We keep getting asked for the same thing by labs and event halls: a humanoid robot of adult size that walks on two legs among people, indoors on flat floors, and picks up everyday things with five-fingered hands. I'd like us to build one, about 100 a year. Make it about 1.65 m tall as it stands ready to walk, and 62 kg, so that two people can handle it. Each hand should carry 3.5 kg, also at arm's length. The controls team is writing for 41 driven axes in all, so please stick to that number.

It runs on 48 V. Reckon with 480 W on average and give me two hours on a charge. The hands have to fit our existing tool flange: 20 mm pilot, four M3 on a 31.5 mm circle and one 3 mm dowel on the same circle. People will stand right next to it, so no loose cables on the outside, a stop button on the body and a radio stop as well. Either one must give a category 1 stop to IEC 60204-1. It can't just crumple from standing.

For transport it gets hoisted by two slings from a spreader bar. Our service people must be able to swap a limb at the customer's without opening a joint's drive. On cost: I need parts and assembly under 40,000 euros at that volume, tooling included, and that should steer how you make things. How it's made, and by whom, is up to you.

**Design reasoning**

**What walking and carrying ask of the joints**

A height of 1.65 m gives a thigh of 415 mm, a shin of 345 mm, an ankle 75 mm above the floor and shoulders at 1,280 mm. The 41 axes go six to each leg, seven to each arm, six to each hand, two to the neck and one to the waist.

I size the joints with the mass that the parts add up to, 69 kg, not the 62 kg asked for. On one foot, the hip's roll joint holds everything but the standing leg: 51.6 kg x 9.81 x 0.20 m = 101 N m. A knee bent by 26 degrees stands 85 mm off the line from hip to ankle: 64 kg x 9.81 x 0.085 m = 53 N m. At 90 degrees it needs 167 N m, or 185 with both hands full. That is more than the knee drive's peak of 180, so the controller must keep a loaded squat on both legs. Leaning onto the toe, 170 mm ahead of the ankle, takes 68 kg x 9.81 x 0.17 m = 113 N m.

At arm's length a load centred in the palm, 70 mm past the tool flange, hangs 653 mm from the shoulder: 22 N m. The arm and hand bring that to about 40 N m.

**Two kinds of gearing, one drive layout**

Legs take shocks at every step. A 100:1 strain wave gear reflects the rotor's inertia 16 times as strongly as a 25:1 planetary one, since it goes with the square of the ratio. So legs and waist get 25:1 planetaries with wide, flat motors.

Arms need steady torque in a slim limb. The smallest 25:1 drive rated above 40 N m is 120 mm across, with 1.8 kg of bought parts. A 70 mm strain wave drive is rated 44 N m with 0.74 kg, brake included, so it wins there.

That makes 29 drives in seven sizes. All have a frameless motor, a crossed roller bearing at the output, two encoders, their own board and a hollow shaft. One layout means one set of jigs and one way to test, which serves the cost aim.

| Drive | Diameter, mm | Rated / peak, N m |
|---|---|---|
| Hip pitch, knee | 120 | 55 / 180 |
| Hip roll | 120 | 110 / 240 |
| Waist, hip yaw | 100 | 32 / 100 |
| Ankle, two a leg | 76 | 21 / 63 |
| Shoulder | 70 | 44 / 94 |
| Elbow, arm yaw | 60 | 22 / 37 |
| Wrist, neck | 50 | 7.7 / 19 |

The hip roll drive keeps the hip drive's flange, bearings and board. Its motor is 34 mm long instead of 19, because 55 N m wouldn't hold the robot on one foot.

**Keeping weight high in the legs**

A knee drive on the knee itself is simplest, but it swings at 415 mm from the hip. I put it 238 mm down and work the shin through a 45 mm crank and a parallel link. The inertia that it adds about the hip falls to a third. The crank stays 35 degrees from dead centre at both ends of the 110 degree range, so the link sees at most 180 / (0.045 x sin 35°) = 7 kN. The crank and its 12 mm pin are one piece of 42CrMo4. The pin's root bends with 255 MPa, which the notch of its 1 mm radius raises to about 490; quenched and tempered, the steel yields at 650 or more.

One drive for each ankle axis would put a 120 mm drive near the foot. Two 76 mm drives in the calf share the work instead, moving together for pitch and opposed for roll. With level cranks they give 63 x 2 x 32 / 34 = 119 N m in pitch.

A rod pushes with 1.9 kN then, and with 5 kN where the crank is 22 degrees from dead centre. The long rod spans 265 mm. As 8 mm bar it would buckle at about 5.5 kN, so it is 10 mm bar, turned down at its threaded ends.

**Hips and pelvis**

The pitch drives lie back to back, 2 mm apart, in a pelvis 164 mm wide over its cheeks. The roll drives lie fore and aft beside it, and the yaw drives hang in the tops of the thighs. This leaves the roll axis 25 mm outside the leg's middle. The leg can therefore roll inward only a little before it meets the pelvis, which the check returns to.

**Arms and hands**

At the elbow, load and hand need 16 N m of the 22 rated, which leaves 6 N m for the forearm. The wrist is the tight place: the load takes 6.6 N m, the hand about 1.1 and the lower wrist drive 0.2, just over the 7.7 rated.

Five lead-screw actuators curl the fingers, each with a crossed link that bends the end segment too, and a servo swings the thumb. A 3.5 kg bag over four fingers takes 8.6 N x 42 mm = 0.36 N m a finger, of 0.5 rated. The hand bracket carries the given tool flange.

**Making a hundred a year**

Frames are milled, because a hundred sets don't repay casting tools. Limbs and pelvis are mostly 7075. The torso is two 8 mm plates of 6061, 76 mm apart, joined by a base, a neck deck and shoulder plates.

For covers I compare moulding with nylon powder printing. Four designs for the body (chest, belly, back and the pelvis cover, used twice) are moulded in PC-ABS. I estimate that, tools included, they cost half as much as printed and painted ones. That asks for 1 degree of draft and a straight draw. The other shells are printed in PA12 and need neither. Housings and flanges are turned.

**Power, cables and stopping**

A bought 48 V, 20 Ah pack slides into the back, where a bent aluminium guard holds it.

Cables run through the hollow shafts, and pass the knee beside its axis. No axis turns more than 180 degrees either way, so loose cores can wind round each other and slip rings aren't needed. They meet in couplers on the links.

Leg brakes would lock a robot that may be off balance, and add weight and cost. On a stop, the motion computer instead takes the robot down by knees and hands until it lies on its front. A timer cuts the drives after five seconds, whatever the computer does. Only the shoulder, arm yaw and elbow drives have brakes.

**Order of assembly and service**

Each drive is built and run on its bench. Then come the pelvis with its drives, the waist, the legs, the torso with boards and computers, the arms and the head. To free a limb, take off its cover, part the coupler and undo the output screws. The pack comes out after ten screws: four in the hatch, four in the guard and two of its own.

**Check against the brief**

- Height: met, 1,645 mm in the walking stance; 1,666 mm with straight legs.
- Mass: missed. Legs 34.8, arms and hands 11, head 1.3, pelvis 6.8, torso 9 and battery 6 make 69 kg. The leg drives can't shrink, so I ask the buyer: may it weigh about 71 kg, plus the second controller and reserve battery named below? That puts over 35 kg on each of two people, so whether they can still handle it is part of the question.
- 41 axes: met, 29 drives and 12 hand axes.
- 3.5 kg a hand: as drawn, within the ratings at shoulder and elbow. I estimate that the forearm's own weight adds 3 N m to the elbow's 16, which makes 19 of the 22 rated. With the hand held level, the wrist is just over its continuous rating, though at about 40% of its peak. Short holds are fine; long ones are missed. The upper wrist drive must be the elbow's size. Whether the elbow, and the shoulder at about 40 of its 44 N m, can bear the added weight has to be checked. The fingers' grip on loads that don't hang over them is to be tested.
- Walking: to be tested. With both hands full, one leg needs 112 N m in hip roll and 59 in the knee, just over the ratings. In walking the legs take turns. Leaning right onto the toes would then take 125 N m, above the ankle's peak of 119. So the controller steps before the weight is 130 mm ahead, at 96 N m. At 71 kg these four loads become 115, 61, 128 and 98 N m.
- Two hours: missed once the pack ages, since 960 Wh / 480 W = 2 h leaves no reserve. It needs 25 Ah: 2.5 h, for 1.5 kg more, to be tested. A case a quarter larger won't go into the back, so whether the added cells fit the present one has to be checked.
- Tool flange: met, with a 20 mm pilot bore, and four M3 and a 3 mm dowel on a 31.5 mm circle.
- No loose cables outside: missed in places. Short leads, held by couplers and clips, lie open at the neck, at the wrists, round the hips and behind the knees. Soft gaiters must cover them; whether they fold at hips and knees without being pinched is to be tested.
- Category 1 stop: provided by button and radio; the controlled descent is to be tested. If the motion computer or the pack fails, the robot still crumples, which misses the brief: a second controller and a reserve battery, still to be sized and found room for in a full torso, must then take it down. The timer must cut that battery too.
- Hoisting: met, with two M8 eyes good for 140 kg each; at 71 kg each bears 36.
- Limb swap without opening a drive: met, as separate screws keep each drive shut while its output screws are out.
- Cost: not costed. Parts, assembly and tools have to be priced at 100 a year, against the 40,000 euros, before release. The shared drive layout, moulded body covers, printed limb covers and brakeless legs serve it.

Weak spots: the controller stops the hip's inward roll at 11 degrees, and I estimate that standing on one foot takes 10. With the foot pointed beyond 40 degrees it also narrows the ankle's roll. The hip's one spare degree won't catch a push: the pitch drives fill the pelvis, so the yaw drives, and the knee drives below them, must sit lower in the thighs; how much lower has to be worked out.

**Not yet safe beside people**

The changes named above aren't yet in the model that follows. Those to stop and hips hold up its release, and so does the walking test of the toe lean's limit.

design.py (build123d, millimetres) builds the pieces and their assembly, and ends with product, the parts list, where each made piece names the folder of its shop programs. Part 1 of 5:

FILE: design.py
"""Humanoid robot, 1,645 mm tall, with 41 driven axes. It faces -y; its left is +x."""

import functools
import itertools
import math
from collections import defaultdict
from dataclasses import dataclass, replace

from build123d import *


X, Y, Z = Vector(1, 0, 0), Vector(0, 1, 0), Vector(0, 0, 1)
SIDES = {1: "left", -1: "right"}
FAR = 600

# ---------------------------------------------------------------- skeleton
HIP_Z, WAIST_Z, SHOULDER_Z, NECK_Z, HEAD_Z = 814, 955, 1280, 1360, 1400
HIP_FACE_X, HIP_ROLL_X, LEG_X = 83, 155, 130
HIP_DROP, YAW_DROP, KNEE_DRIVE = 12, 97, 238  # roll axis, yaw output and knee drive below the pitch axis
THIGH, SHIN, ANKLE_Z = 415, 345, 75
SHOULDER_FACE_X, SHOULDER_X = 135, 208
UPPER_ARM, FOREARM, WRIST_LINK, HAND_FLANGE = 260, 200, 78, 45
SWIVEL_RISE = 48  # arm yaw output above the elbow, and twist output above the wrist
HIP_ROLL_FACE, SHOULDER_ROLL_FACE, ELBOW_FACE, WRIST_FACE, NECK_FACE = 50, 43, 36, 31, 35  # outputs off the limb's middle

# ---------------------------------------------------------------- stance, in degrees, by side
HIP_FORWARD = {1: 9, -1: 13}
ARM_OUT = {1: 8, -1: 7.5}
ELBOW_BENT = {1: 20, -1: 8}
HAND_IN = {1: 9, -1: 6}
HEAD_TURN = -3

# ---------------------------------------------------------------- fits and fasteners
SEAT, PRESS, SLIP, BOND, RUN = 0.01, 0.04, 0.04, 0.08, 0.05  # on diameter: bearing seats, press fits, pilots, bonded and running fits
PLATE_PRESS, FLOAT, LEAD_IN = (0.06, 0.09), 0.04, 0.3  # small and large bearing plates; pressing closes their seat by 0.018 at most, so the bearing keeps 0.02 to float in
FINE, FINE_UNDER, FINE_FLANKS, RUN_OUT = 0.5, 0.05, 0.02, 0.8  # pitch of the encoder rings' threads; how far their 6g crests and flanks lie under size; the tool's way out
WALL, SEAM = 2, 0.2  # covers; half the gap between two of them
TORSO_WALL, DRAFT = 2.5, math.tan(math.radians(1))  # moulded shells
SADDLE = 3  # width of the ribs that seat a cover on its module
POST_D, POST_FLOOR, POST_WELL, POST_SCREW = 10, 2, 6.5, 8
PITCH = {2: 0.4, 2.5: 0.45, 3: 0.5, 4: 0.7, 5: 0.8, 6: 1, 8: 1.25, 10: 1.5}
CLEAR = {2: 2.4, 3: 3.4, 4: 4.5, 5: 5.5, 6: 6.6, 8: 9}
HEAD = {2: 3.8, 3: 5.5, 4: 7, 5: 8.5, 6: 10}
BUTTON = {3: (5.7, 1.65), 4: (7.6, 2.2), 5: (9.5, 2.75), 6: (10.5, 3.3)}
LENGTHS = (6, 8, 10, 12, 14, 16, 18, 20, 22, 25, 30, 35, 40, 45, 50)
DOWEL, DOWEL_TIGHT, DOWEL_EASY, DOWEL_DRILL = (3, 10), 2.98, 3.02, 2.8  # ISO 2338 pin; its two reamers, and the drill before them
DOWEL_SLOT = 0.3
CORNER = 5.5  # inside corners of milled pieces
BOARD = 1.6


@dataclass(frozen=True)
class Drive:
    """One size of joint module. Its output face is z = 0, and the case lies toward -z."""

    name: str
    d: float
    plate: float  # the link's wall that the case is bolted to
    nose: float  # output face to mounting face
    case_bolts: tuple  # count, thread, circle
    output_bolts: tuple  # and the degrees between them: the one wider gap lets a link go on in one way only
    cover_count: int
    pilot: float
    bearing: tuple  # crossed rollers: bore, inner ring's wall, width
    gear_width: float
    ratio: int  # negative for a strain wave gear
    motor: tuple  # stator outside, bore, length
    ball: tuple  # rotor bearings: number, bore, outside
    tube: float
    brake: float  # its length
    notch: float  # in the rear cover, for the plugs
    torque: tuple  # rated and peak, N m
    grams: tuple  # crossed roller bearing, reducer, stator, rotor
    inward: tuple = (1, -1)  # the sides of the board whose sockets face the hollow shaft
    like: object = None  # the shorter size whose flange, bearings, plate and board it shares

    def __post_init__(self):
        journal, race, width = self.bearing
        mount = -self.nose
        front = mount - width - self.gear_width
        wall = front + SPIGOT - BALL_WIDTH - 1
        shield = wall - self.motor[2] - 2
        sensing = shield - SHIELD - self.brake
        board = sensing - SENSING
        rim = board - BOARD - BOARD_ROOM
        tip = min(mount - width - HUB, front + SPIGOT + (FAR if self.ratio > 0 else 9)) - 0.5
        large, heavy = self.d >= 100, self.d >= 70  # the heavy ones have XT30 plugs and 2 mm2 cores
        vars(self).update(keeper=2 + large, plate_press=PLATE_PRESS[large], dowel=next(n for n in STACK_DOWELS if n >= DOWEL[1] / 2 + self.gear_width + 2), heavy=heavy,
                          cores=LEG_CORES if heavy else ARM_CORES, sockets=LEG_SOCKETS if heavy else ARM_SOCKETS, crossing=CROSSINGS[heavy + large])
        vars(self).update(journal=journal, flange=journal + 2 * race - 1, spigot=journal + 2 * race + 2, gear_bore=journal + 2 * race + 1, shaft=self.ball[1], rotor_seat=self.ball[1] + SEAT, board_d=self.motor[0] + 3,
                          cover_bolts=(self.cover_count, 3, self.case_bolts[2]), mount=mount, hub=mount - width / 2, gear=mount - width, front=front, wall=wall, shield=shield,
                          tip=tip, sensing=sensing, board=board, rim=rim, back=rim - COVER, track=2 * self.ball[1] - 1)


BALL_WIDTH, SPIGOT, PILOT, HUB, SHIELD, SENSING, COVER, COVER_FLOOR = 4, 2, 2.5, 4, 6, 5, 7.1, 1.2  # along every module
BOARD_ROOM, BOARD_EAR = 0.3, 5.5  # between board and cover; width of the notches for the board's two ears
TUBE_SEAT, TUBE_BUSH, TUBE_END, SHAFT_TAIL, FLAT, WINDOW_RIM, PLUG, XT30_MIDDLE = 5, 3, 4.1, 1.5, 0.5, 1.2, 8, 2.8
ENCODER_FACE, ENCODER_TRACK, ENCODER_HUB = 3.2, 2.5, SHIELD - BALL_WIDTH
NIP, REGISTER = 0.2, 1.5  # gap at which the output bolts clamp the roller bearing; the step that centres it in the ring gear
BRAKE_PLATE, BRAKE_DISC, BRAKE_GAP = 1, 1.4, 0.1
BUSH_PLAY = 0.14  # of the cable tube, before it is anodised and its bush pressed in
KEEPER_SINK, STACK_DOWELS = 0.5, (20, 26, 32)  # the screws that keep a module shut lie this far under its faces; lengths of the dowel through its three rings
SHAFT_THREAD, TUBE_THREAD, ENCODER_WEB, OUTPUT_RING = 3.4, 2.7, 0.8, 1.8  # threads for the two encoder rings; where each ring begins, behind the sensing level
GROMMET, GROMMET_GRIP, SKIRT, NOTCH_SEAL = 0.6, 0.08, 2.5, 2.5  # a lead grommet's flange and squeeze; the shut cover's skirt and seal
# Where the cores cross a board: x, height, slope, each one's y; then their x in the tube and the depth at which they are straight
CROSSINGS = ((-0.5, -0.5, 0.7, (-1.4, -0.1, 1.5), 0.2, 4), (-1.2, -0.5, 0.65, (-2.1, 0.3, 2.4), 0, 5.5), (-4.5, 0.2, 1.3, (-3.1, -0.7, 3), -0.9, 8.5))
LEGS_X, USB_X, USB = 3.2, 1.9, 2  # the legs' cores pass through the waist, and the head's lead through the neck, this far off the axis
LEG_SOCKETS, ARM_SOCKETS = (6.1, 1.1, -7.3), (4.2, 2.2, -5.4)  # across a board: the supply's two poles, and the signal socket
PIGTAIL = (2.5, 6)  # holes for two soldered 2 mm2 cores, and their pitch
LEG_CORES, ARM_CORES, SERVO_CORES, PACK_CORES = (2.3, 2.3, 1.3), (1.3, 1.3, 1.3), (0.7, 0.7, 0.7), (3.6, 3.6)  # over their PTFE; the supply's are 2, 0.6, 0.08 and 5.3 mm2
HIP = Drive("Hip", 120, 9, 10, (8, 5, 110), (10, 6, 80, 34), 6, 60, (90, 3, 10), 18, 25, (100, 71, 19), (6704, 20, 27), 16, 0, 22, (55, 180), (330, 820, 430, 190), (-1,))
HIP_ROLL = replace(HIP, name="Hip roll", gear_width=24, motor=(100, 71, 34), torque=(110, 240), grams=(330, 1090, 810, 380), like=HIP)  # twice the iron: on one foot it holds 100 N m
WAIST = Drive("Waist", 100, 8, 9, (8, 4, 91), (8, 5, 62, 43), 4, 45, (70, 4, 9), 17, 25, (82, 58, 17), (6704, 20, 27), 16, 0, 22, (32, 100), (240, 540, 260, 120), (-1,))
ANKLE = Drive("Ankle", 76, 6, 7, (6, 3, 70), (8, 4, 44, 43), 4, 30, (52, 3, 8), 16, 25, (62, 44, 17), (6702, 15, 21), 10, 0, 22, (21, 63), (130, 300, 155, 75), ())
SHOULDER = Drive("Shoulder", 70, 8, 13, (8, 3, 64), (8, 4, 42, 43), 4, 30, (50, 2, 8), 25, -100, (56, 36, 17), (6702, 15, 21), 10, 7, 22, (44, 94), (105, 350, 150, 58), (-1,))
ELBOW = Drive("Elbow", 60, 7, 10, (6, 3, 54), (6, 4, 32, 58), 6, 22, (40, 2, 7), 12, -100, (46, 30, 12), (6702, 15, 21), 10, 7, 16, (22, 37), (75, 130, 70, 28))
WRIST = Drive("Wrist", 50, 6, 9, (4, 3, 44), (4, 3, 24, 88), 4, 16, (30, 2, 6), 11, -100, (36, 22, 10), (6701, 12, 18), 8, 0, 12, (7.7, 19), (50, 85, 40, 12))
DRIVES = (HIP, HIP_ROLL, WAIST, ANKLE, SHOULDER, ELBOW, WRIST)

# ---------------------------------------------------------------- skins
# A row: place along the link, the two limits across, the two limits in depth
HEAD_ROWS = [(9, -38, 38, -74, 28, 2.6), (30, -55, 55, -85, 55, 2.6), (70, -68, 68, -93, 78, 2.6), (130, -76, 76, -96, 90, 2.8), (185, -78, 78, -95, 90, 2.8),
             (212, -77, 77, -89, 84, 2.8), (230, -61, 61, -72, 68, 2.6), (241, -32, 32, -39, 35, 2.3), (245, -6, 6, -9, 5, 2)]
SHOULDER_ROWS = [(-73, -40, 40, -38, 38, 2), (-58, -52, 58, -38, 38, 2.8), (-38, -60, 72, -38, 38, 3.4), (0, -63, 77, -38, 38, 3.8), (16, -62, 76, -35, 35, 3.8),
                 (28, -57, 71, -26, 26, 3.6), (36, -49, 63, -12, 12, 3.4), (38, -40, 54, -5, 5, 3)]
UPPER_ARM_ROWS = [(-211, -33, 33, -33, 33, 2), (-170, -33, 33, -33, 33, 2), (-110, -33, 33, -36, 38, 2.2), (-70, -33, 33, -39, 47, 2.9), (-42, -34, 34, -41.2, 55.2, 4), (-12, -34, 34, -41.2, 55.2, 4)]
ELBOW_ROWS = [(8, -35, 35, -29, 29, 6), (32, -35, 35, -30, 30, 6), (41, -35, 35, -32, 32, 4), (47.5, -33, 33, -33, 33, 2)]
FOREARM_ROWS = [(-150, -34, 34, -32, 32, 2), (-120, -33, 33, -31, 31, 2.1), (-88, -37, 37, -32, 32, 2.4), (-50, -47.5, 47.5, -35, 35, 5), (-22, -48, 48, -37, 37, 6), (0, -48, 48, -37, 37, 5.5),
                (16, -48, 48, -33, 33, 5), (28, -46.5, 46.5, -23, 23, 4.5), (35, -40, 40, -8, 8, 4)]
WRIST_FORK_ROWS = [(-24, -41.2, 41.2, -32, 32, 4.5), (10, -41.2, 41.2, -33, 33, 4.6), (30, -41.2, 41.2, -33, 33, 5.4), (40, -39, 39, -33, 33, 3.2), (49, -34, 34, -32, 32, 2)]
PALM_ROWS = [(-110, -2, 31, -42, 42, 6), (-85, -5, 32, -44, 44, 5), (-52, -5, 32, -43, 43, 4.6), (-25, -6, 32, -37, 37, 3.4), (-5, -12, 31, -28, 28, 2.6)]
CUFF_ROWS = [(-31, -35, 20, -26, 16, 3), (-18, -36, 27, -29, 24, 2.6), (-4, -35, 34, -32, 32, 2.5), (9, -37, 36, -34, 34, 2.4)]
PELVIS_ROWS = [(-72.5, -72, 72, -72, 72, 2.4), (-58, -76, 76, -74, 74, 2.4), (0, -80, 80, -76, 76, 2.4), (58, -76, 76, -74, 74, 2.4), (72.5, -72, 72, -72, 72, 2.4)]
THIGH_ROWS = [(-388, -53, 53, -60, 42, 3.8), (-350, -54, 54, -62, 47, 3.5), (-310, -56, 57, -65, 55, 3.2), (-275, -60, 66, -69, 67, 2.9), (-230, -71, 77, -72, 72, 2.7), (-178, -69, 78, -71, 71, 2.7),
              (-140, -61, 65, -70, 70, 2.9), (-112, -57, 59, -69, 69, 3), (-98, -55, 56, -68, 68, 3)]
SHIN_ROWS = [(-224, -36, 36, -42, 46, 3), (-198, -45.5, 45.5, -54, 62, (3.3, 5)), (-163, -49.5, 49.5, -59, 71, (3.6, 6.5)), (-120, -51, 51, -58, 76, (3.2, 5.5)), (-84, -52, 52, -54, 78, (2.9, 5)),
             (-55, -49, 49, -51, 68, 2.8), (-32, -40, 40, -46, 50, 2.6), (-15, -31, 31, -39, 34, 2.6)]
SHOE_ROWS = [(6, -48, 48, -168, 71, 3), (18, -50, 50, -170, 73, 3), (31, -48, 48, -161, 72, 2.9), (42, -43, 43, -128, 70, 2.8), (52, -36, 36, -84, 66, 2.8), (60, -28, 28, -52, 60, 3)]
# Torso: height, half width, front, back, and half widths of the flat front, flat back and flat sides
TORSO_ROWS = [(957, 82, 72, 72, 44, 50, 46), (970, 91, 88, 82, 48, 62, 50), (1020, 108, 99, 94, 52, 82, 54), (1076, 127, 104, 100, 56, 90, 56), (1130, 131, 106, 102, 60, 92, 57),
              (1200, 134, 107, 102, 62, 92, 58), (1262, 134, 102, 98, 60, 92, 58), (1317, 134, 81, 85, 56, 90, 57), (1334, 119, 66, 72, 52, 76, 48), (1346, 88, 50, 56, 44, 54, 34)]
PELVIS_TOP, PELVIS_ROUND = 110, 62
KNEE_DRUM, ARM_DRUM, ELBOW_DRUM = (127, 82), (77, 42, 56), (68, 35.5)  # diameter, and how far the end stands from the limb's middle
WRIST_HALF, WRIST_WAIST, WRIST_CAP = 30.5, (34, 75), (57, 35)

# ---------------------------------------------------------------- frames
CHEEK_HALF, CHEEK_TOP, TIE_AT, TIE_D, PELVIS_WALL = 64, 64, 46.5, 10, (52, 62)
HIP_FOOT, HIP_UPRIGHT, YOKE_FOOT, YOKE_RIB = 9.5, 12, 15, (8, 40)  # the rib: thickness and height
YOKE_NECK, YOKE_FLAT = (-22, 36), -59
PRONG_X, PRONG_Y, FORK_X, SPACER_Z, SPACER_HALF, THIGH_SEAM = (-4, 26), (51, 62), (33, 44), (-352, -302), 12, 4
KNEE_RANGE, KNEE_STOP, STOP_PIN, STOP_BUFFER, BUFFER_GRIP = 110, (16, 45.8), 14, 20, 0.4  # the stop's place behind and above the knee's axis; its pin, its buffer, and how far that is stretched
KNEE_CRANK, KNEE_LEAD, KNEE_SHAFT, CRANK_T, LINK_T, LEVER_HALF = 45, 35, 20, 10, 10, 15  # the crank's pin stands KNEE_LEAD degrees ahead of the straight leg
PIN, BUSH, KNEE_BUSH = 12, (14, 10, 20, 1), (23, 10, 30, 1.5)  # flanged bush: outside, length, flange, its thickness
PIN_WASHER, PIN_HEAD, PIN_ROOT = 1.5, 2, 1
CALF = {1: (37, -84), -1: (28, -163)}  # y and z of the ankle drive whose rod hangs on that side
ANKLE_CRANK, CRANK_BOSS, ANKLE_CRANK_T, HEEL_X, HEEL_Y, HEEL_HALF = 34, 13, 6, 28, 32, 10  # the cranks stay 22 degrees or more from dead centre
BALL_BORE, BALL_HALF, BALL_NECK, EYE_REACH = 8, 4, (9.6, 2), 36  # rod ends: the ball's bore and half width, the neck that it seats on, centre to shank's end
BOSS_D, BOSS_ROOT, NECK_ROOT, BALL_ROOT, BALL_THREAD = 15, 2, 1, 0.5, 5.4  # the crank's boss, the radii at its foot, its neck and the journal, and the depth of the journal's M4
ROD_D, ROD_IN, ROD_THREAD = 8, 12, 20  # the rod, how far it is screwed in, and its thread
LONG_ROD_D, ROD_NECK, ROD_TAPER = 10, 23, 2  # the long rod's bar, and the lengths of its turned-down ends and their tapers
CRANK_BALL = CRANK_BOSS + BALL_NECK[1] + BALL_HALF
CRANK_STEPS = ((BOSS_D, ANKLE_CRANK_T, CRANK_BOSS, BOSS_ROOT), (BALL_NECK[0], CRANK_BOSS, CRANK_BALL - BALL_HALF, NECK_ROOT),
               (BALL_BORE - SEAT, CRANK_BALL - BALL_HALF, CRANK_BALL + BALL_HALF - NIP, BALL_ROOT))  # diameter, foot, top, root
SHIN_HALF, COLUMN_HALF, ANKLE_GAP, CROSS_HALF = 41.5, 19, 12, 13
SOLE_T, FOOT_T, TOE_Y = 6, 8, -159
SOLE_PLAN = [(31, -170, 27), (50, -105, 150), (50, 5, 150), (32, 73, 27)]
SHOULDER_T, ARM_HEAD_T, ELBOW_T, FOREARM_T, ARM_T, FORK_T, WRIST_T = 8, 14, 9.5, 9, 7.5, 8, 7  # walls of the arm's brackets
SHOULDER_WEB, SHOULDER_NECK, ARM_HEAD_NECK = 11, 17, 17
ARM_LINK_TOP, ARM_LINK_D, ARM_LINK_FLANGE, ARM_LINK_BOLTS, ARM_LINK_PILOT = -62, 40, 5, (6, 4, 30), 20
SLOT_W, SLOT_DEPTH, ELBOW_SLOT, WRIST_SLOT = 5.5, 16, 43, 32  # cable slots in them, and their lengths
HAND_BOLTS, HAND_PILOT = (4, 3, 31.5), 20
PLATE_Y, BASE_T, DECK_T = (38, 46), 10, 8
BATTERY, CRADLE_Z, CRADLE_T = (150, 116, 194), 1028, 2
BATTERY_SOCKET, POWER_KEY, CHARGE_X, PORT_HOLE = 1086, 1150, 36, 20
GUARD_HALF, GUARD_FLANGE, GUARD_NOTCH, FOAM = 60, 17, (30, 10), (100, 3, 24)
POWER_BOARD, POWER_POSTS, STANDOFF = (140, 68), (63, 27), 30
SIGNAL_SOCKETS = {"CAN ports": (-64, 4), "Stop button": (65, 17), "Radio stop receiver": (65, 7.5), "Lidar": (65, -3), "Inertial unit": (65, -13)}  # on the power board
CARRIER_Y = (-40, -36)

# ---------------------------------------------------------------- hand
KNUCKLE_X, KNUCKLE_Z, FINGER_PITCH, FINGER_W, PUSH_EYE_W, TONGUE_W, FINGER_LINK_T = 14, -122, 20, 17, 16.2, 10, 1.5
PROXIMAL, FINGER_TIP, THUMB_TIP = 42, 46, 32
PUSH, COUPLER = (6.5, 6), (4.6, 3.9)  # the actuator's pin, and the link's pins, from their pivots
ACTUATOR, ACTUATOR_EYE = (12, 16, 56), 59.5  # across; its two ends and its rear eye above the knuckle
THUMB_AXIS, THUMB_KNUCKLE, THUMB_TILT, SERVO = (-22, -6, -32), (0, -48, -56), 50, (20, 24)
DOWEL_SEATS = (1.95, 2.45)  # for the 2 and 2.5 mm pins
PIVOTS, PIVOT_DRILLS = (2.03, 2.53), (1.9, 2.4)  # the reamed holes that turn on them, and the drills before
SPRING_WIRE, SPRING_D, SPRING_TURNS, SPRING_LEG, SPRING_BITE = 0.5, 6, 5, 7.5, 0.04  # the torsion spring in each middle joint
PLAY, SERVO_SHAFT = 0.3, (8, 5, 10)  # beside printed faces; diameter, across flats, length
HAND_SPLIT, HAND_BOARD, GRIP_PAD = 24, (40, 36), (9, 14, 2)
HAND_SOCKET, FINGER_SOCKETS, THUMB_SOCKET = 10, [(7.4 * (k - 1.5), -14.2) for k in range(4)], (14, 12)  # on the hand board

# ---------------------------------------------------------------- openings and seams
VISOR = [(30, 14, 8), (53, 65, 150), (63, 125, 200), (62, 160, 100), (72, 205, 60), (74, 270)]
EYES_Z, EYES_X, BROW_Z, FOREHEAD_Z, EAR = 127, 42, 142, 174, (44, 81, 156)
BELLY, BELLY_PROUD = [(140, 940), (140, 1052), (86, 1180, 18)], 3
VENTS = [(55, 1243 - 13.3 * k) for k in range(4)] + [(47.5, 1149 - 13.3 * k) for k in range(3)]
VENT_H, LIGHT_BAR, FLANK_SLOT, LIDAR_SLOT, CAMERA_SLOT = 6, (84, 6, 1184), (114, 1146, 1229), (38, 1044), (76, 972)
HATCH = [(82, 1008, 10), (82, 1250, 10)]
PELVIS_HOLES = [(24 * i - 36, 72 - 24 * k) for i in range(4) for k in range(4)]
THIGH_HOLES = [(28 + 13 * i, -186 - 13 * k) for i in range(3) for k in range(4)]
CREASE, THIGH_COLLAR, SHOE_TONGUE = (1.5, 0.6), -110, [(24, -104, 10), (17, -20)]  # a crease's width and depth; the one round the thigh's top, and the one round the shoe's tongue
EYE_BOLT_X, BRIDGE, CAMERA_TILT, WEDGE_T = 106, (20, 13), 40, 4


# ================================================================ features that many pieces share
def facing(origin, way, across=None):
    """A place whose z points along way."""
    way = Vector(way)
    return Location(Plane(origin, across or (X if abs(way.X) < 0.9 else Y), way))


def sided(place, side):
    """A place on the left, or its mirror image on the right."""
    plane = Plane(place)
    return facing(*(Vector(side * v.X, v.Y, v.Z) for v in (plane.origin, plane.z_dir, plane.x_dir)))


def bolt_circle(at, bolts, z=0):
    count, _, circle, step = (*bolts, 360 / bolts[0])[:4]
    return [at * Rot(0, 0, 180 + (k - (count - 1) / 2) * step) * Pos(circle / 2, 0, z) for k in range(count)]


def over(places):
    return [place * Rot(180, 0, 0) for place in places]


def raised(places, by):
    return [place * Pos(0, 0, by) for place in places]


def rods(places, d, z0, z1, draft=0.0):
    if draft:
        return [Solid.make_cone(d / 2, d / 2 + draft * (z1 - z0), z1 - z0, Plane(place * Pos(0, 0, z0))) for place in places]
    return [Solid.make_cylinder(d / 2, z1 - z0, Plane(place * Pos(0, 0, z0))) for place in places]


def block(x0, x1, y0, y1, z0, z1):
    return Solid.make_box(x1 - x0, y1 - y0, z1 - z0, Plane((x0, y0, z0)))


def drill(places, d, depth):
    """Holes that go down from the places."""
    if places:
        add(rods(places, d, -depth, 0), mode=Mode.SUBTRACT)


def tap(places, m, depth):
    """Blind threads, with the tap drill two pitches deeper."""
    drill(places, m, depth)
    drill(places, m - PITCH[m], depth + 2 * PITCH[m])


def clear(places, m, depth, sunk=False):
    """Clearance holes, counterbored for cap screws if sunk."""
    drill(places, CLEAR[m], depth)
    if sunk:
        drill(places, HEAD[m] + 0.5, m)


def dowel_seats(places, d=DOWEL_TIGHT):
    """Blind reamed holes for half of a dowel."""
    reamed, drilled = DOWEL[1] / 2 + 0.5, DOWEL[1] / 2 + 1.2
    drill(places, d, reamed)
    drill(places, DOWEL_DRILL, drilled)
    add([Solid.make_cone(DOWEL_DRILL / 2, 0.1, 0.55, Plane(p)) for p in over(raised(places, -drilled))], mode=Mode.SUBTRACT)  # the drill's point


def both_sides(points):
    """A closed outline from its right half."""
    return [*points, *((-p[0], *p[1:]) for p in reversed(points) if p[0])]


def outline(plane, points):
    """A polygon; a third number rounds that corner."""
    with BuildSketch(plane) as sketch:
        with BuildLine():
            Polyline(*(p[:2] for p in points), close=True)
        make_face()
        for p in points:
            if len(p) > 2:
                fillet(sketch.vertices().sort_by_distance((*p[:2], 0))[0], p[2])
    return sketch.sketch


def lobed(plane, discs, points, blend=CORNER):
    """A polygon with discs (x, y, radius) on it, and the corners between them blended."""
    with BuildSketch(plane) as sketch:
        add(outline(Plane.XY, points))
        for x, y, r in discs:
            with Locations((x, y)):
                Circle(r)
        edges = sketch.edges()
        turns = lambda v: [e.tangent_at(t) for e in edges for t in (0, 1) if (e @ t - Vector(v)).length < 1e-4]
        kinks = [v for v in sketch.vertices() if any(abs(math.dist((v.X, v.Y), d[:2]) - d[2]) < 1e-4 for d in discs) and abs(turns(v)[0].dot(turns(v)[1])) < 0.999]
        if kinks:
            fillet(kinks, blend)
    return sketch.sketch


def slab(sketch, way, start, end, mode=Mode.ADD):
    """Extrudes a sketch that lies through the origin, from start to end along way."""
    extrude(sketch.moved(Location(way * start)), end - start, dir=way, mode=mode)


def turned(points, edge=0.0, mode=Mode.ADD):
    """Revolves (diameter, z) points about z; square outside corners get a lead-in of edge."""
    ring = [Vector(d / 2, z) for d, z in points]
    sense = sum(a.cross(b).Z for a, b in zip(ring, ring[1:] + ring[:1]))
    section = []
    for a, b, c in zip(ring[-1:] + ring, ring, ring[1:] + ring[:1]):
        u, v = b - a, c - b
        if edge and b.X and u.cross(v).Z * sense > 0 and abs(u.dot(v)) < 1e-6 and min(u.length, v.length) > 2.5 * edge:
            section += [b - u.normalized() * edge, b + v.normalized() * edge]
        else:
            section.append(b)
    revolve(outline(Plane.XZ, [(p.X, p.Y) for p in section]), Axis.Z, mode=mode)


def sleeve(bore, outside, z0, z1, edge=0.0, mode=Mode.ADD):
    turned([(bore, z0), (outside, z0), (outside, z1), (bore, z1)], edge, mode)


def mirrored(shape):
    with BuildPart() as part:
        mirror(shape, Plane.YZ)
    return part.part


# ================================================================ skins
ALONG_Z, ALONG_X = Plane.XY, Plane.YZ


def oval(z, x0, x1, y0, y1, front, back):
    """A section between an ellipse and a rectangle."""
    points = []
    for k in range(24):
        c, s = math.cos(math.radians(105 + 15 * k)), math.sin(math.radians(105 + 15 * k))
        n = back if s > 0 else front
        r = (abs(c) ** n + abs(s) ** n) ** (-1 / n)
        points.append(Vector((x0 + x1 + (x1 - x0) * r * c) / 2, (y0 + y1 + (y1 - y0) * r * s) / 2, z))
    return Wire([Edge.make_spline(points, periodic=True, parameters=list(range(25)))])


def even(rows, count):
    """Rows at even steps, on curves that pass through the given ones and never overshoot them."""
    steps = [math.hypot(b[0] - a[0], max(abs(v - u) for u, v in zip(a[1:5], b[1:5]))) for a, b in zip(rows, rows[1:])]
    rates = [[(v - u) / h for u, v in zip(a, b)] for a, b, h in zip(rows, rows[1:], steps)]
    slopes = [rates[0], *([2 * p * q / (p + q) if p * q > 0 else 0 for p, q in zip(a, b)] for a, b in zip(rates, rates[1:])), rates[-1]]
    out = []
    for i in range(count):
        s, k = i * sum(steps) / (count - 1), 0
        while k < len(steps) - 1 and s > steps[k]:
            s, k = s - steps[k], k + 1
        t, h = s / steps[k], steps[k]
        out.append([(1 + 2 * t) * (1 - t) ** 2 * a + t * (1 - t) ** 2 * h * p + t * t * (3 - 2 * t) * b + t * t * (t - 1) * h * q for a, b, p, q in zip(rows[k], rows[k + 1], slopes[k], slopes[k + 1])])
    return out


def skin(rows, wall=0.0, shut=(False, False), plane=ALONG_Z):
    """A smooth solid through the rows; with a wall, the room inside it, which runs out past an end that isn't shut."""
    rows = even([(*r[:5], *(r[5] if isinstance(r[5], tuple) else (r[5], r[5]))) for r in rows], 2 * len(rows))
    if wall:
        inner = []
        for k, row in enumerate(rows):
            a, b = rows[max(k - 1, 0)], rows[min(k + 1, len(rows) - 1)]
            flare = [(b[i] - a[i]) / (b[0] - a[0]) * (-1) ** i for i in range(1, 5)]
            shift = wall * math.sin(math.atan(sum(flare) / 4))
            if k in (0, len(rows) - 1):
                shift = (wall if shut[k > 0] else -0.5) * (-1 if k else 1)
            elif not shut[2 * k > len(rows)]:
                shift = 0
            inner.append([row[0] + shift, *(row[i + 1] + (wall * math.hypot(1, f) - shift * f) * (-1) ** i for i, f in enumerate(flare)), *row[5:]])
        rows = inner
    return Solid.make_loft([plane * oval(*row) for row in rows])


def soften(edges, radius):
    """Edges under 2 mm, inside the covers, are chamfered."""
    return fillet(edges, radius) if radius >= 2 else chamfer(edges, 0.6 * radius)


def drum(at, d, z0, z1, edge):
    """A barrel with rounded rims."""
    with BuildPart() as part:
        add(rods([at], d, z0, z1))
        soften(part.edges().filter_by(GeomType.CIRCLE), edge)
    return part.part


def drafted(solid, plane, low, high):
    """Its two flat ends fall away from the seam, to leave the mould."""
    with BuildPart() as part:
        add(solid)
        slab(outline(plane, both_sides([(0, low), (FAR, low + DRAFT * FAR), (FAR, high - DRAFT * FAR), (0, high)])), plane.z_dir, -FAR, 3 * FAR, Mode.INTERSECT)
    return part.part


@functools.cache
def torso_skin(wall=0.0, proud=0.0):
    """Eight facets with soft creases."""
    sections = []
    rows = even(TORSO_ROWS, 22)
    for k, (z, half, front, back, chest, blade, flank) in enumerate(rows):
        a, b = rows[max(k - 1, 0)], rows[min(k + 1, len(rows) - 1)]
        half, front, back = (v - wall * math.hypot(1, (b[i] - a[i]) / (b[0] - a[0])) for i, v in ((1, half), (2, front + proud), (3, back)))
        z -= bool(wall) * (0.5 if k == 0 else wall if k == len(rows) - 1 else 0)
        chest, blade, flank = (v - wall / 2 for v in (chest, blade, flank))
        edge = half - DRAFT * flank * math.hypot(1, (b[1] - a[1]) / (b[0] - a[0]))
        sections.append(outline(Plane.XY.offset(z), both_sides([(chest, -front, 22), (edge, -flank, 16), (half, 0), (edge, flank, 16), (blade, back, 22)])).wire())
    return drafted(Solid.make_loft(sections), Plane.YZ, TORSO_ROWS[0][0] + 0.1 - 2 * wall, TORSO_ROWS[-1][0] - 0.1 - wall)


@functools.cache
def pelvis_skin(wall=0.0):
    """A crowned barrel round the hip axis, with upright walls above it."""
    sections = []
    for x, _, half, bottom, _, _ in PELVIS_ROWS:
        x += math.copysign(bool(wall), x) * (abs(x) == PELVIS_ROWS[-1][0])
        low, high, fall = bottom + wall, PELVIS_TOP - wall, DRAFT * half
        sections.append(outline(Plane.YZ.offset(x), both_sides([(0, low), (half - wall, low + fall, PELVIS_ROUND - wall), (half - wall - 2, high - fall, 5 - wall), (0, high)])).wire())
    end = PELVIS_ROWS[-1][0] - 0.1 + 2 * wall
    return drafted(Solid.make_loft(sections), Plane.YX, -end, end)


@functools.cache
def thigh_skin(wall=0.0):
    with BuildPart() as part:
        add(skin(THIGH_ROWS, wall))
        add(drum(facing((0, 0, -KNEE_DRIVE), X), KNEE_DRUM[0] - 2 * wall, 20, KNEE_DRUM[1] - wall, 7 - wall))
    return part.part


@functools.cache
def upper_arm_skin(wall=0.0):
    with BuildPart() as part:
        add(skin(UPPER_ARM_ROWS, wall))
        add(drum(facing((0, 0, 0), Y, -Z), ARM_DRUM[0] - 2 * wall, wall - ARM_DRUM[1], ARM_DRUM[2] - wall, 2.5 - wall))
    return part.part


@functools.cache
def elbow_skin(wall=0.0):
    top, *rim = ELBOW_ROWS[-1]
    with BuildPart() as part:
        add(skin([*ELBOW_ROWS[:-1], (top - wall, *rim)], wall))
        if wall:
            add(rods([Pos()], 2 * (rim[1] - wall), top - 2 * wall, top + wall))
        add(drum(facing((0, 0, 0), X, Z), ELBOW_DRUM[0] - 2 * wall, wall - ELBOW_DRUM[1], ELBOW_DRUM[1] - wall, 2.5 - wall))
    return part.part


@functools.cache
def wrist_skin(wall=0.0):
    """Two crossed barrels and a waist between them."""
    half = WRIST_HALF - wall
    with BuildPart() as part:
        slab(outline(Plane.YZ, both_sides([(half, -FAR), (half, half, half - 0.5)])), X, -half, half)
        slab(outline(Plane.XZ, both_sides([(half, -WRIST_LINK - half, half - 0.5), (half, FAR)])), Y, -half, half, Mode.INTERSECT)
        soften([e for e in part.edges() if e.length > 2 and (e.geom_type == GeomType.CIRCLE or abs(e.tangent_at(0).Z) > 0.9)], 3 - wall)
        with BuildSketch(Plane.XZ.rotated((0, 0, 20))):
            with Locations((WRIST_WAIST[0] + WRIST_WAIST[1], -WRIST_LINK / 2)):
                Circle(WRIST_WAIST[1] + wall)
        revolve(axis=Axis.Z, mode=Mode.SUBTRACT)
        add(drum(facing((0, 0, -WRIST_LINK), -Y), WRIST_CAP[0] - 2 * wall, 0, WRIST_CAP[1] - wall, 4 - wall))
    return part.part


# ================================================================ joint modules
def case_thread(m):
    return 1.5 * m.case_bolts[1] + 6


def board_ears(m, z):
    """Between the cover's bolts; they face the cover."""
    return [Rot(0, 0, 360 / m.cover_count + turn) * Pos(m.case_bolts[2] / 2, 0, z) * Rot(180, 0, 0) for turn in (0, 180)]


def board_seat(m):
    return facing((0, 0, m.board), -Z)


def keepers(m, z):
    """Two screws between the case bolts hold roller bearing, ring gear and housing together."""
    return bolt_circle(Rot(0, 0, 90), (2, m.keeper, m.case_bolts[2]), z)


def hub_keeper(m, z):
    """One in the output bolts' wider gap holds the flange to the reducer's hub."""
    return [Pos(m.output_bolts[2] / 2, 0, z)]


def keeper_seats(m, places, depth):
    clear(places, m.keeper, depth)
    drill(places, HEAD[m.keeper] + 0.5, m.keeper + KEEPER_SINK)


def stack_dowel(m, z):
    return [Rot(0, 0, 360 / m.case_bolts[0]) * Pos(m.case_bolts[2] / 2, 0, z)]


def dowel_slot(m, z, depth):
    """A pilot centres each ring, so the dowel only keeps it from turning, in a slot along the radius."""
    with BuildSketch(Plane(stack_dowel(m, z)[0])) as slot:
        SlotCenterToCenter(DOWEL_SLOT, DOWEL_EASY)
    extrude(slot.sketch, depth, dir=-Z, mode=Mode.SUBTRACT)


def brake_bolts(m, z):
    return over(bolt_circle(Pos(), (3, 2, m.motor[0] - 4), z))


def socket(m, side):
    """The x of the sockets' mouths on one side of a drive board, and the way that they face."""
    if side in m.inward:
        return side * (m.board_d / 2 - (18 if m.ratio > 0 else 11)), -side
    return side * (m.board_d / 2 - 2.5), side


def pigtail_holes(m):
    """The shoulder's board has no room for an XT30 that faces inward; there the two supply cores are soldered into holes."""
    x, way = socket(m, -1)
    return [Pos(x - way, sum(m.sockets[:2]) / 2 + s * PIGTAIL[1] / 2, BOARD) for s in SIDES] * (m is SHOULDER)


def housing(m):
    stator, (_, _, ball) = m.motor[0], m.ball
    with BuildPart() as part:
        turned([(ball - 2, m.front + SPIGOT), (m.gear_bore - SLIP, m.front + SPIGOT), (m.gear_bore - SLIP, m.front), (m.d, m.front), (m.d, m.rim), (m.board_d + 0.2, m.rim), (m.board_d + 0.2, m.board),
                (stator + 1, m.board), (stator + 1, m.shield), (stator + BOND, m.shield), (stator + BOND, m.wall - 1), (stator - 2, m.wall - 1), (stator - 2, m.wall), (ball - SEAT, m.wall),
                (ball - SEAT, m.wall + BALL_WIDTH), (ball - 2, m.wall + BALL_WIDTH)], LEAD_IN)
        tap(bolt_circle(Pos(), m.case_bolts, m.front), m.case_bolts[1], case_thread(m))
        tap(keepers(m, m.front), m.keeper, 3 * m.keeper - 0.5)
        dowel_seats(stack_dowel(m, m.front))
        tap(over(bolt_circle(Pos(), m.cover_bolts, m.rim)), 3, 8)
        add([block(-8, 8, -BOARD_EAR / 2, BOARD_EAR / 2, 0, COVER).moved(ear) for ear in board_ears(m, m.board)], mode=Mode.SUBTRACT)
        tap(board_ears(m, m.board), 2, 5)
    return part.part


def bearing_plate(m):
    stator, ball = m.motor[0], m.ball[2]
    window, rim, floating = round((stator - ball) / 4) + 0.5, stator + 1 + m.plate_press, ball + FLOAT
    with BuildPart() as part:
        turned([(floating, m.shield), (rim, m.shield), (rim, m.shield - SHIELD), (ball - 2, m.shield - SHIELD), (ball - 2, m.shield - BALL_WIDTH - 0.5),
                (floating, m.shield - BALL_WIDTH - 0.5)], LEAD_IN)
        drill(bolt_circle(Pos(), (6, 0, stator - 2 * WINDOW_RIM - window), m.shield), window, SHIELD)  # the winding leads pass here
        if m.brake:
            drill(brake_bolts(m, m.shield - SHIELD), 2, SHIELD)
    return part.part


def rear_cover(m):
    floor = m.back + COVER_FLOOR
    with BuildPart() as part:
        turned([(m.board_d - 1.5, m.rim), (m.d, m.rim), (m.d, m.back), (m.tube + 1, m.back), (m.tube + 1, floor), (m.board_d - 1.5, floor)], LEAD_IN)
        clear(bolt_circle(Pos(), m.cover_bolts, m.rim), 3, COVER)
        drill(board_ears(m, m.back), HEAD[2] + 0.4, COVER)  # round the heads of the board's screws
        add(block(-m.d, m.d, -m.notch / 2, m.notch / 2, floor, m.rim), mode=Mode.SUBTRACT)  # the leads pass these two notches
    return part.part


def make_hip_roll_rear_cover():
    """It is the robot's outside, and is shut: its skirt laps over the housing's rim, and its one notch faces the floor."""
    m = HIP_ROLL
    floor, lip = m.back + COVER_FLOOR, m.rim + SKIRT
    with BuildPart() as part:
        turned([(m.board_d - 1.5, m.rim), (m.d + BOND, m.rim), (m.d + BOND, lip), (m.d + SKIRT, lip), (m.d + SKIRT, m.back), (0, m.back), (0, floor), (m.board_d - 1.5, floor)], LEAD_IN)
        clear(bolt_circle(Pos(), m.cover_bolts, m.rim), 3, COVER)
        drill(over(board_ears(m, m.rim)), HEAD[2] + 0.4, SKIRT)  # over the heads of the board's screws
        add(block(0, m.d, -m.notch / 2, m.notch / 2, floor, lip), mode=Mode.SUBTRACT)
    return part.part


def make_notch_seal():
    """It sits on the cores behind their plugs; the cover squeezes it against the housing."""
    m = HIP_ROLL
    with BuildPart() as part:
        sleeve(m.d - 2 * NOTCH_SEAL, m.d, m.back + COVER_FLOOR, m.rim)
        add(block(0, m.d, -m.notch / 2, m.notch / 2, m.back, m.rim), mode=Mode.INTERSECT)
        for y, d in zip(m.sockets, m.cores):
            drill([facing((m.d / 2, -y, m.board - BOARD - XT30_MIDDLE), X)], d, 2 * NOTCH_SEAL)
    return part.part


def make_lead_grommet(m):
    """It is moulded onto the cores that go through the hollow shaft. It lines the board's hole, and keeps their pull and twist from the plugs."""
    (x, height, slope, lanes, *_), hole, face = m.crossing, m.tube - 1, m.board - BOARD
    with BuildPart() as part:
        turned([(0, m.board), (hole + GROMMET_GRIP, m.board), (hole + GROMMET_GRIP, face), (hole + 2, face), (hole + 2, face - GROMMET), (0, face - GROMMET)], LEAD_IN)
        for y, d in zip(lanes, m.cores):
            crossing = Plane((x, y, face - height), (1, 0, -slope), (slope, 0, 1))
            bend = Axis(crossing.origin - 3 * max(m.cores) * crossing.x_dir, -Y)
            with BuildSketch(crossing) as core:
                Circle((d - GROMMET_GRIP) / 2)
            revolve(core.sketch.rotate(bend, -45), bend, 90, mode=Mode.SUBTRACT)
        if m is WAIST:
            slab(bundle_outline(LEGS_X - sum(LEG_CORES) / 2), Z, face - GROMMET, m.board, Mode.SUBTRACT)
        if m is WRIST:
            add([*rods([Pos(USB_X, 0)], USB, face - GROMMET, m.board), block(USB_X, hole, -0.1, 0.1, face - GROMMET, m.board)], mode=Mode.SUBTRACT)
    return part.part


def bundle_outline(start):
    """Round the cores in the waist, from x = start on."""
    half = sum(LEG_CORES) / 2
    return outline(Plane.XY, [(start, -half, 1), (LEGS_X + half, -half, 1), (LEGS_X + half, half, 1), (start, half, 1)])


def rotor_shaft(m):
    """The magnets are bonded against its collar. The tube's bush is pressed into its tail, and the motor's encoder ring is screwed onto it."""
    seat, body, bore, tail = m.rotor_seat, m.shaft + 2, m.tube + 1, m.sensing - SHAFT_TAIL
    crest, step = m.shaft - FINE_UNDER, tail + SHAFT_THREAD + RUN_OUT
    flats = [(m.front + SPIGOT + 0.5, m.tip)] + [(tail, m.sensing + m.brake)] * bool(m.brake)  # they drive the reducer, and the brake's hub
    with BuildPart() as part:
        turned([(bore, m.tip), (seat, m.tip), (seat, m.wall), (body, m.wall), (body, m.wall - 1), (body + 2, m.wall - 1), (body + 2, m.wall - 3), (body, m.wall - 3), (body, m.shield), (seat, m.shield),
                (seat, step + 0.2), (crest, step), (crest, tail), (m.tube + 2, tail), (m.tube + 2, tail + TUBE_BUSH), (bore, tail + TUBE_BUSH)], 0.2)
        add([block(m.shaft / 2 - FLAT, m.shaft, -m.shaft, m.shaft, *flat) for flat in flats], mode=Mode.SUBTRACT)
    return part.part


def output_flange(m):
    """Its funnel lets the cable bend as it leaves the tube."""
    with BuildPart() as part:
        turned([(m.pilot - 4, PILOT), (m.pilot - SLIP, PILOT), (m.pilot - SLIP, 0), (m.flange, 0), (m.flange, m.mount), (m.journal + SEAT, m.mount), (m.journal + SEAT, m.hub + NIP), (m.tube + BOND, m.hub + NIP),
                (m.tube + BOND, m.hub + TUBE_SEAT), (m.tube - 2, m.hub + TUBE_SEAT), (m.tube - 2, m.hub + TUBE_SEAT + 1), (m.pilot - 4, -2)], LEAD_IN)
        clear(bolt_circle(Pos(), m.output_bolts), m.output_bolts[1], -m.hub)
        keeper_seats(m, hub_keeper(m, 0), -m.hub)
    return part.part


def cable_tube(m):
    """Its end is turned for the bush and threaded for the encoder ring. The journal has 0.14 of play as drawn, and 0.075 once it is anodised and the bush pressed in."""
    end, journal, step = m.sensing - TUBE_END, m.tube - FINE_UNDER, m.sensing + TUBE_BUSH
    with BuildPart() as part:
        turned([(m.tube - 2, end), (journal, end), (journal, step), (m.tube, step + 0.2), (m.tube, m.hub + TUBE_SEAT), (m.tube - 2, m.hub + TUBE_SEAT)], 0.2)
    return part.part


def board_screws(m):
    """In the board's own coordinates."""
    return [board_seat(m).inverse() * ear for ear in board_ears(m, m.board - BOARD)]


def drive_board(m):
    ears = board_screws(m)
    half, tip = BOARD_EAR / 2 - 0.2, m.case_bolts[2] / 2 + 2.5
    with BuildPart() as part:
        slab(lobed(Plane((0, 0, 0), Plane(ears[0]).x_dir, Z), [(0, 0, m.board_d / 2)], both_sides([(tip, -half), (tip, half)]), 0.5), Z, 0, BOARD)
        drill([Pos(0, 0, BOARD)], m.tube - 1, BOARD)
        drill(ears, 2.2, BOARD)
        drill(pigtail_holes(m), PIGTAIL[0], BOARD)
    return part.part


make_hip_housing = functools.partial(housing, HIP)
make_hip_bearing_plate = functools.partial(bearing_plate, HIP)
make_hip_rear_cover = functools.partial(rear_cover, HIP)
make_hip_rotor_shaft = functools.partial(rotor_shaft, HIP)
make_hip_output_flange = functools.partial(output_flange, HIP)
make_hip_cable_tube = functools.partial(cable_tube, HIP)
make_hip_drive_board = functools.partial(drive_board, HIP)
make_hip_roll_housing = functools.partial(housing, HIP_ROLL)
make_hip_roll_rotor_shaft = functools.partial(rotor_shaft, HIP_ROLL)
make_hip_roll_cable_tube = functools.partial(cable_tube, HIP_ROLL)
make_waist_housing = functools.partial(housing, WAIST)
make_waist_bearing_plate = functools.partial(bearing_plate, WAIST)
make_waist_rear_cover = functools.partial(rear_cover, WAIST)
make_waist_rotor_shaft = functools.partial(rotor_shaft, WAIST)
make_waist_output_flange = functools.partial(output_flange, WAIST)
make_waist_cable_tube = functools.partial(cable_tube, WAIST)
make_waist_drive_board = functools.partial(drive_board, WAIST)
make_ankle_housing = functools.partial(housing, ANKLE)
make_ankle_bearing_plate = functools.partial(bearing_plate, ANKLE)
make_ankle_rear_cover = functools.partial(rear_cover, ANKLE)
make_ankle_rotor_shaft = functools.partial(rotor_shaft, ANKLE)
make_ankle_output_flange = functools.partial(output_flange, ANKLE)
make_ankle_cable_tube = functools.partial(cable_tube, ANKLE)
make_ankle_drive_board = functools.partial(drive_board, ANKLE)
make_shoulder_housing = functools.partial(housing, SHOULDER)
make_shoulder_bearing_plate = functools.partial(bearing_plate, SHOULDER)
make_shoulder_rear_cover = functools.partial(rear_cover, SHOULDER)
make_shoulder_rotor_shaft = functools.partial(rotor_shaft, SHOULDER)
make_shoulder_output_flange = functools.partial(output_flange, SHOULDER)
make_shoulder_cable_tube = functools.partial(cable_tube, SHOULDER)
make_shoulder_drive_board = functools.partial(drive_board, SHOULDER)
make_elbow_housing = functools.partial(housing, ELBOW)
make_elbow_bearing_plate = functools.partial(bearing_plate, ELBOW)
make_elbow_rear_cover = functools.partial(rear_cover, ELBOW)
make_elbow_rotor_shaft = functools.partial(rotor_shaft, ELBOW)
make_elbow_output_flange = functools.partial(output_flange, ELBOW)
make_elbow_cable_tube = functools.partial(cable_tube, ELBOW)
make_elbow_drive_board = functools.partial(drive_board, ELBOW)
make_wrist_housing = functools.partial(housing, WRIST)
make_wrist_bearing_plate = functools.partial(bearing_plate, WRIST)
make_wrist_rear_cover = functools.partial(rear_cover, WRIST)
make_wrist_rotor_shaft = functools.partial(rotor_shaft, WRIST)
make_wrist_output_flange = functools.partial(output_flange, WRIST)
make_wrist_cable_tube = functools.partial(cable_tube, WRIST)
make_wrist_drive_board = functools.partial(drive_board, WRIST)


def make_stator(m):
    stator, bore, length = m.motor
    with BuildPart() as part:
        sleeve(bore, stator, m.wall - 1 - length, m.wall - 1)
        for z in (m.wall - 1 - length, m.wall - 3):
            sleeve(bore - 1, bore + 2, z, z + 2, mode=Mode.SUBTRACT)
        for z in (m.wall - length, m.wall - 2):
            with Locations((0, 0, z)), PolarLocations((stator + bore - 4) / 4, 12):
                Box((stator - bore - 4) / 2, 1.2, 2, mode=Mode.SUBTRACT)  # between the coils
    return part.part


def make_rotor(m):
    _, bore, length = m.motor
    with BuildPart() as part:
        sleeve(m.shaft + 2 + BOND, bore - 1, m.wall - length + 1, m.wall - 3)
        if bore > m.shaft + 25:
            sleeve(m.shaft + 8, bore - 12, m.wall - length, m.wall - 6, mode=Mode.SUBTRACT)
    return part.part


def make_ring_gear(m):
    """The ring of a planetary reducer, or the circular spline of a strain wave gear, with the O-ring's groove and the bearing's register."""
    with BuildPart() as part:
        sleeve(m.gear_bore, m.d, m.front, m.gear)
        drill([Pos(0, 0, m.gear)], m.gear_bore + 2 * REGISTER, REGISTER + NIP)
        sleeve(m.gear_bore + 1.6, m.gear_bore + 4.4, m.front, m.front + 0.8, mode=Mode.SUBTRACT)
        clear(bolt_circle(Pos(), m.case_bolts, m.gear), m.case_bolts[1], m.gear_width)
        clear(keepers(m, m.gear), m.keeper, m.gear_width)
        dowel_slot(m, m.gear, m.gear_width)
    return part.part

def make_gear_output(m):
    """The flexspline with its hub; or the stepped planets of a Wolfrom gear, whose small steps drive the hub's own ring. Their free carrier is left out"""
    end, top, tips, sun = m.front + SPIGOT + 0.5, m.gear - HUB, m.gear_bore - 0.4, m.shaft + 6.4
    with BuildPart() as part:
        turned([(m.tube + 0.6, m.hub), (m.journal, m.hub), (m.journal, m.gear), (m.flange, m.gear), (m.flange, top), (m.tube + 0.6, top)])
        if m.ratio < 0:
            turned([(m.flange - 1, top), (m.flange, top), (tips, top - 1), (tips, end), (tips - 1, end), (tips - 1, top - 1)])
        else:
            large, step = (tips - sun) / 2, (end + top - 1) / 2
            small = large * (m.ratio * sun - 2 * (sun + large)) / (m.ratio * sun + 2 * large)
            planets = bolt_circle(Pos(), (4, 0, sun + large))
            sleeve(sun + large + small - 1, tips, step + 0.3, top + 1)
            add(rods(planets, large, end, step) + rods(planets, small, step, top - 1))
        drill(bolt_circle(Pos(), m.output_bolts, m.hub), m.output_bolts[1], m.hub - top + 1)
        drill(hub_keeper(m, m.hub), m.keeper, m.hub - top)
    return part.part


def shaft_key(m, z0, z1, play=0.0):
    """Fills a hub's bore up to the rotor shaft's flat."""
    add(block(m.shaft / 2 - FLAT + play, m.shaft / 2 + 0.2, -3.3, 3.3, z0, z1))


def make_gear_input(m):
    """The sun gear, or the wave generator with its bearing: pressed on, and driven by the shaft's flat."""
    with BuildPart() as part:
        sleeve(m.rotor_seat - PRESS, m.gear_bore - 3.2 if m.ratio < 0 else m.shaft + 6, m.front + SPIGOT + 0.5, m.tip)
        shaft_key(m, m.front + SPIGOT + 0.5, m.tip)
    return part.part


def make_roller_outer(m):
    bore, register = m.flange + 1.08, m.gear_bore + 2 * REGISTER - SEAT
    with BuildPart() as part:
        turned([(bore, m.gear - REGISTER), (register, m.gear - REGISTER), (register, m.gear), (m.d, m.gear), (m.d, m.mount), (m.spigot - SLIP, m.mount), (m.spigot - SLIP, m.mount + SPIGOT),
                (bore, m.mount + SPIGOT)], LEAD_IN)
        clear(bolt_circle(Pos(), m.case_bolts, m.mount), m.case_bolts[1], m.bearing[2])
        keeper_seats(m, keepers(m, m.mount), m.bearing[2])
        dowel_slot(m, m.mount, m.bearing[2])
    return part.part


def make_roller_inner(m):
    with BuildPart() as part:
        sleeve(m.journal, m.flange + 1, m.gear, m.mount)
    return part.part


def make_ball_outer(m):
    with BuildPart() as part:
        sleeve(m.shaft + 2.48, m.ball[2], 0, BALL_WIDTH)
        sleeve(m.shaft, m.shaft + 4.08, 0.98, BALL_WIDTH - 0.98, mode=Mode.SUBTRACT)  # raceway
    return part.part


def make_ball_inner(m):
    with BuildPart() as part:
        sleeve(m.shaft, m.shaft + 2.4, 0, BALL_WIDTH)
        sleeve(m.shaft, m.shaft + 4, 1, BALL_WIDTH - 1)  # the row of balls
    return part.part


def make_wave_washer(m):
    """Drawn flat; it is 1.2 high when free."""
    with BuildPart() as part:
        sleeve(m.shaft + 3, m.ball[2] - 0.2, 0, 0.5)
    return part.part


def make_o_ring(m):
    with BuildPart() as part:
        sleeve(m.gear_bore + 2, m.gear_bore + 4, -0.5, 0.5, 0.3)  # its round cord has eight sides
    return part.part


def make_brake(m):
    """Coil, springs, armature and steel pressure plate; the disc floats between the last two."""
    plate = m.sensing + m.brake - BRAKE_PLATE
    with BuildPart() as part:
        sleeve(m.shaft + 8, m.motor[0] + 1 - BOND, m.sensing, m.sensing + m.brake)
        sleeve(m.shaft, m.motor[0] - 9, plate - BRAKE_DISC - 2 * BRAKE_GAP, plate, mode=Mode.SUBTRACT)
        drill([Pos(0, m.motor[0] / 2 - WINDOW_RIM, m.sensing + m.brake)], 5.2, m.brake)  # the winding leads pass here
        clear(brake_bolts(m, m.sensing), 2, m.brake)
    return part.part


def brake_square(m, play=0.0):
    half = m.shaft / 2 + 1.5 + play
    return outline(Plane.XY, both_sides([(half, -half, 5), (half, half, 5)]))


def make_brake_disc(m):
    """Lined on both faces; it slides on the hub's square."""
    face = m.sensing + m.brake - BRAKE_PLATE - BRAKE_GAP
    with BuildPart() as part:
        sleeve(0, m.motor[0] - 10, face - BRAKE_DISC, face)
        slab(brake_square(m, RUN / 2), Z, face - BRAKE_DISC, face, Mode.SUBTRACT)
    return part.part


def make_brake_hub(m):
    """The shaft's flat drives it, and the motor's encoder ring clamps it against the rear bearing."""
    low, high = m.sensing + ENCODER_HUB, m.sensing + m.brake - 0.5
    with BuildPart() as part:
        sleeve(0, m.shaft + 2.4, low, m.shield - BALL_WIDTH)
        slab(brake_square(m), Z, low, high)
        drill([Pos(0, 0, m.shield)], m.shaft + SLIP, SHIELD + m.brake)
        shaft_key(m, low, high, SLIP)
    return part.part


def make_tube_bush(m):
    """Steadies the cable tube's free end, and keeps the reducer's grease from the encoders."""
    with BuildPart() as part:
        sleeve(m.tube - FINE_UNDER + BUSH_PLAY, m.tube + 2 + PRESS, -SHAFT_TAIL, TUBE_BUSH - SHAFT_TAIL, LEAD_IN)
    return part.part


def make_motor_encoder(m):
    """A steel cup with a many-poled track round its skirt: that field is short, and the cup screens the output's ring from it. It is the rotor shaft's nut."""
    with BuildPart() as part:
        turned([(m.shaft, ENCODER_HUB), (m.shaft + 2.4, ENCODER_HUB), (m.shaft + 2.4, -0.3), (m.track + 2 * ENCODER_TRACK, -0.3), (m.track + 2 * ENCODER_TRACK, -ENCODER_FACE),
                (m.track - 1, -ENCODER_FACE), (m.track - 1, -ENCODER_WEB), (m.shaft, -ENCODER_WEB)])
        drill(bolt_circle(Pos(), (2, 0, m.track - 4)), 2, ENCODER_WEB)  # for a pin spanner
    return part.part


def make_output_encoder(m):
    """It is screwed on, by the two flats of its hub, until its lip stops on the tube's end."""
    lip = -TUBE_END - 0.5
    with BuildPart() as part:
        turned([(m.tube, -OUTPUT_RING), (m.shaft + 5, -OUTPUT_RING), (m.shaft + 5, -ENCODER_FACE), (m.tube + 1.6, -ENCODER_FACE), (m.tube + 1.6, lip), (m.tube - 1, lip), (m.tube - 2, -TUBE_END), (m.tube, -TUBE_END)])
        add([block(0, 1, -m.tube, m.tube, lip, -ENCODER_FACE).moved(flat) for flat in bolt_circle(Pos(), (2, 0, m.tube + 1))], mode=Mode.SUBTRACT)
    return part.part


def make_cap_screw(m, length):
    with BuildPart() as part:
        turned([(0, -length), (m, -length), (m, 0), (HEAD[m], 0), (HEAD[m], m), (0, m)])
        with BuildSketch(Plane.XY.offset(m)):
            RegularPolygon({2: 1.5, 3: 2.5, 4: 3, 5: 4, 6: 5}[m] / 2, 6, major_radius=False)
        extrude(amount=-0.55 * m, mode=Mode.SUBTRACT)
    return part.part


def make_button_screw(m, length):
    head, high = BUTTON[m]
    with BuildPart() as part:
        turned([(0, -length), (m, -length), (m, 0), (head, 0), (head, 0.3 * high), (0.55 * head, high), (0, high)])
        with BuildSketch(Plane.XY.offset(high)):
            RegularPolygon({3: 2, 4: 2.5, 5: 3, 6: 4}[m] / 2, 6, major_radius=False)
        extrude(amount=-0.65 * high, mode=Mode.SUBTRACT)
    return part.part


def case_seat(m, at, rib=0.0):
    """In a link: the H7 bore for a module's spigot, and its counterbored bolt circle."""
    top = m.mount + m.plate
    drill([at * Pos(0, 0, top + rib)], m.spigot, m.plate + rib)
    clear(bolt_circle(at, m.case_bolts, top), m.case_bolts[1], m.plate)
    drill(bolt_circle(at, m.case_bolts, top + rib), HEAD[m.case_bolts[1]] + 0.5, m.case_bolts[1] + rib)


def output_seat(m, at, wall, sunk=False):
    """In a link: the H7 bore for an output's pilot, and its bolt circle."""
    drill([at * Pos(0, 0, wall)], m.pilot, wall)
    clear(bolt_circle(at, m.output_bolts, wall), m.output_bolts[1], wall, sunk)


def back_seat(m, at, wall):
    """In a link that carries a module by its back: the cable hole and the bolt circle."""
    drill([at * Pos(0, 0, m.back)], m.tube + 5, wall)
    clear(bolt_circle(at, m.cover_bolts, m.back), 3, wall)
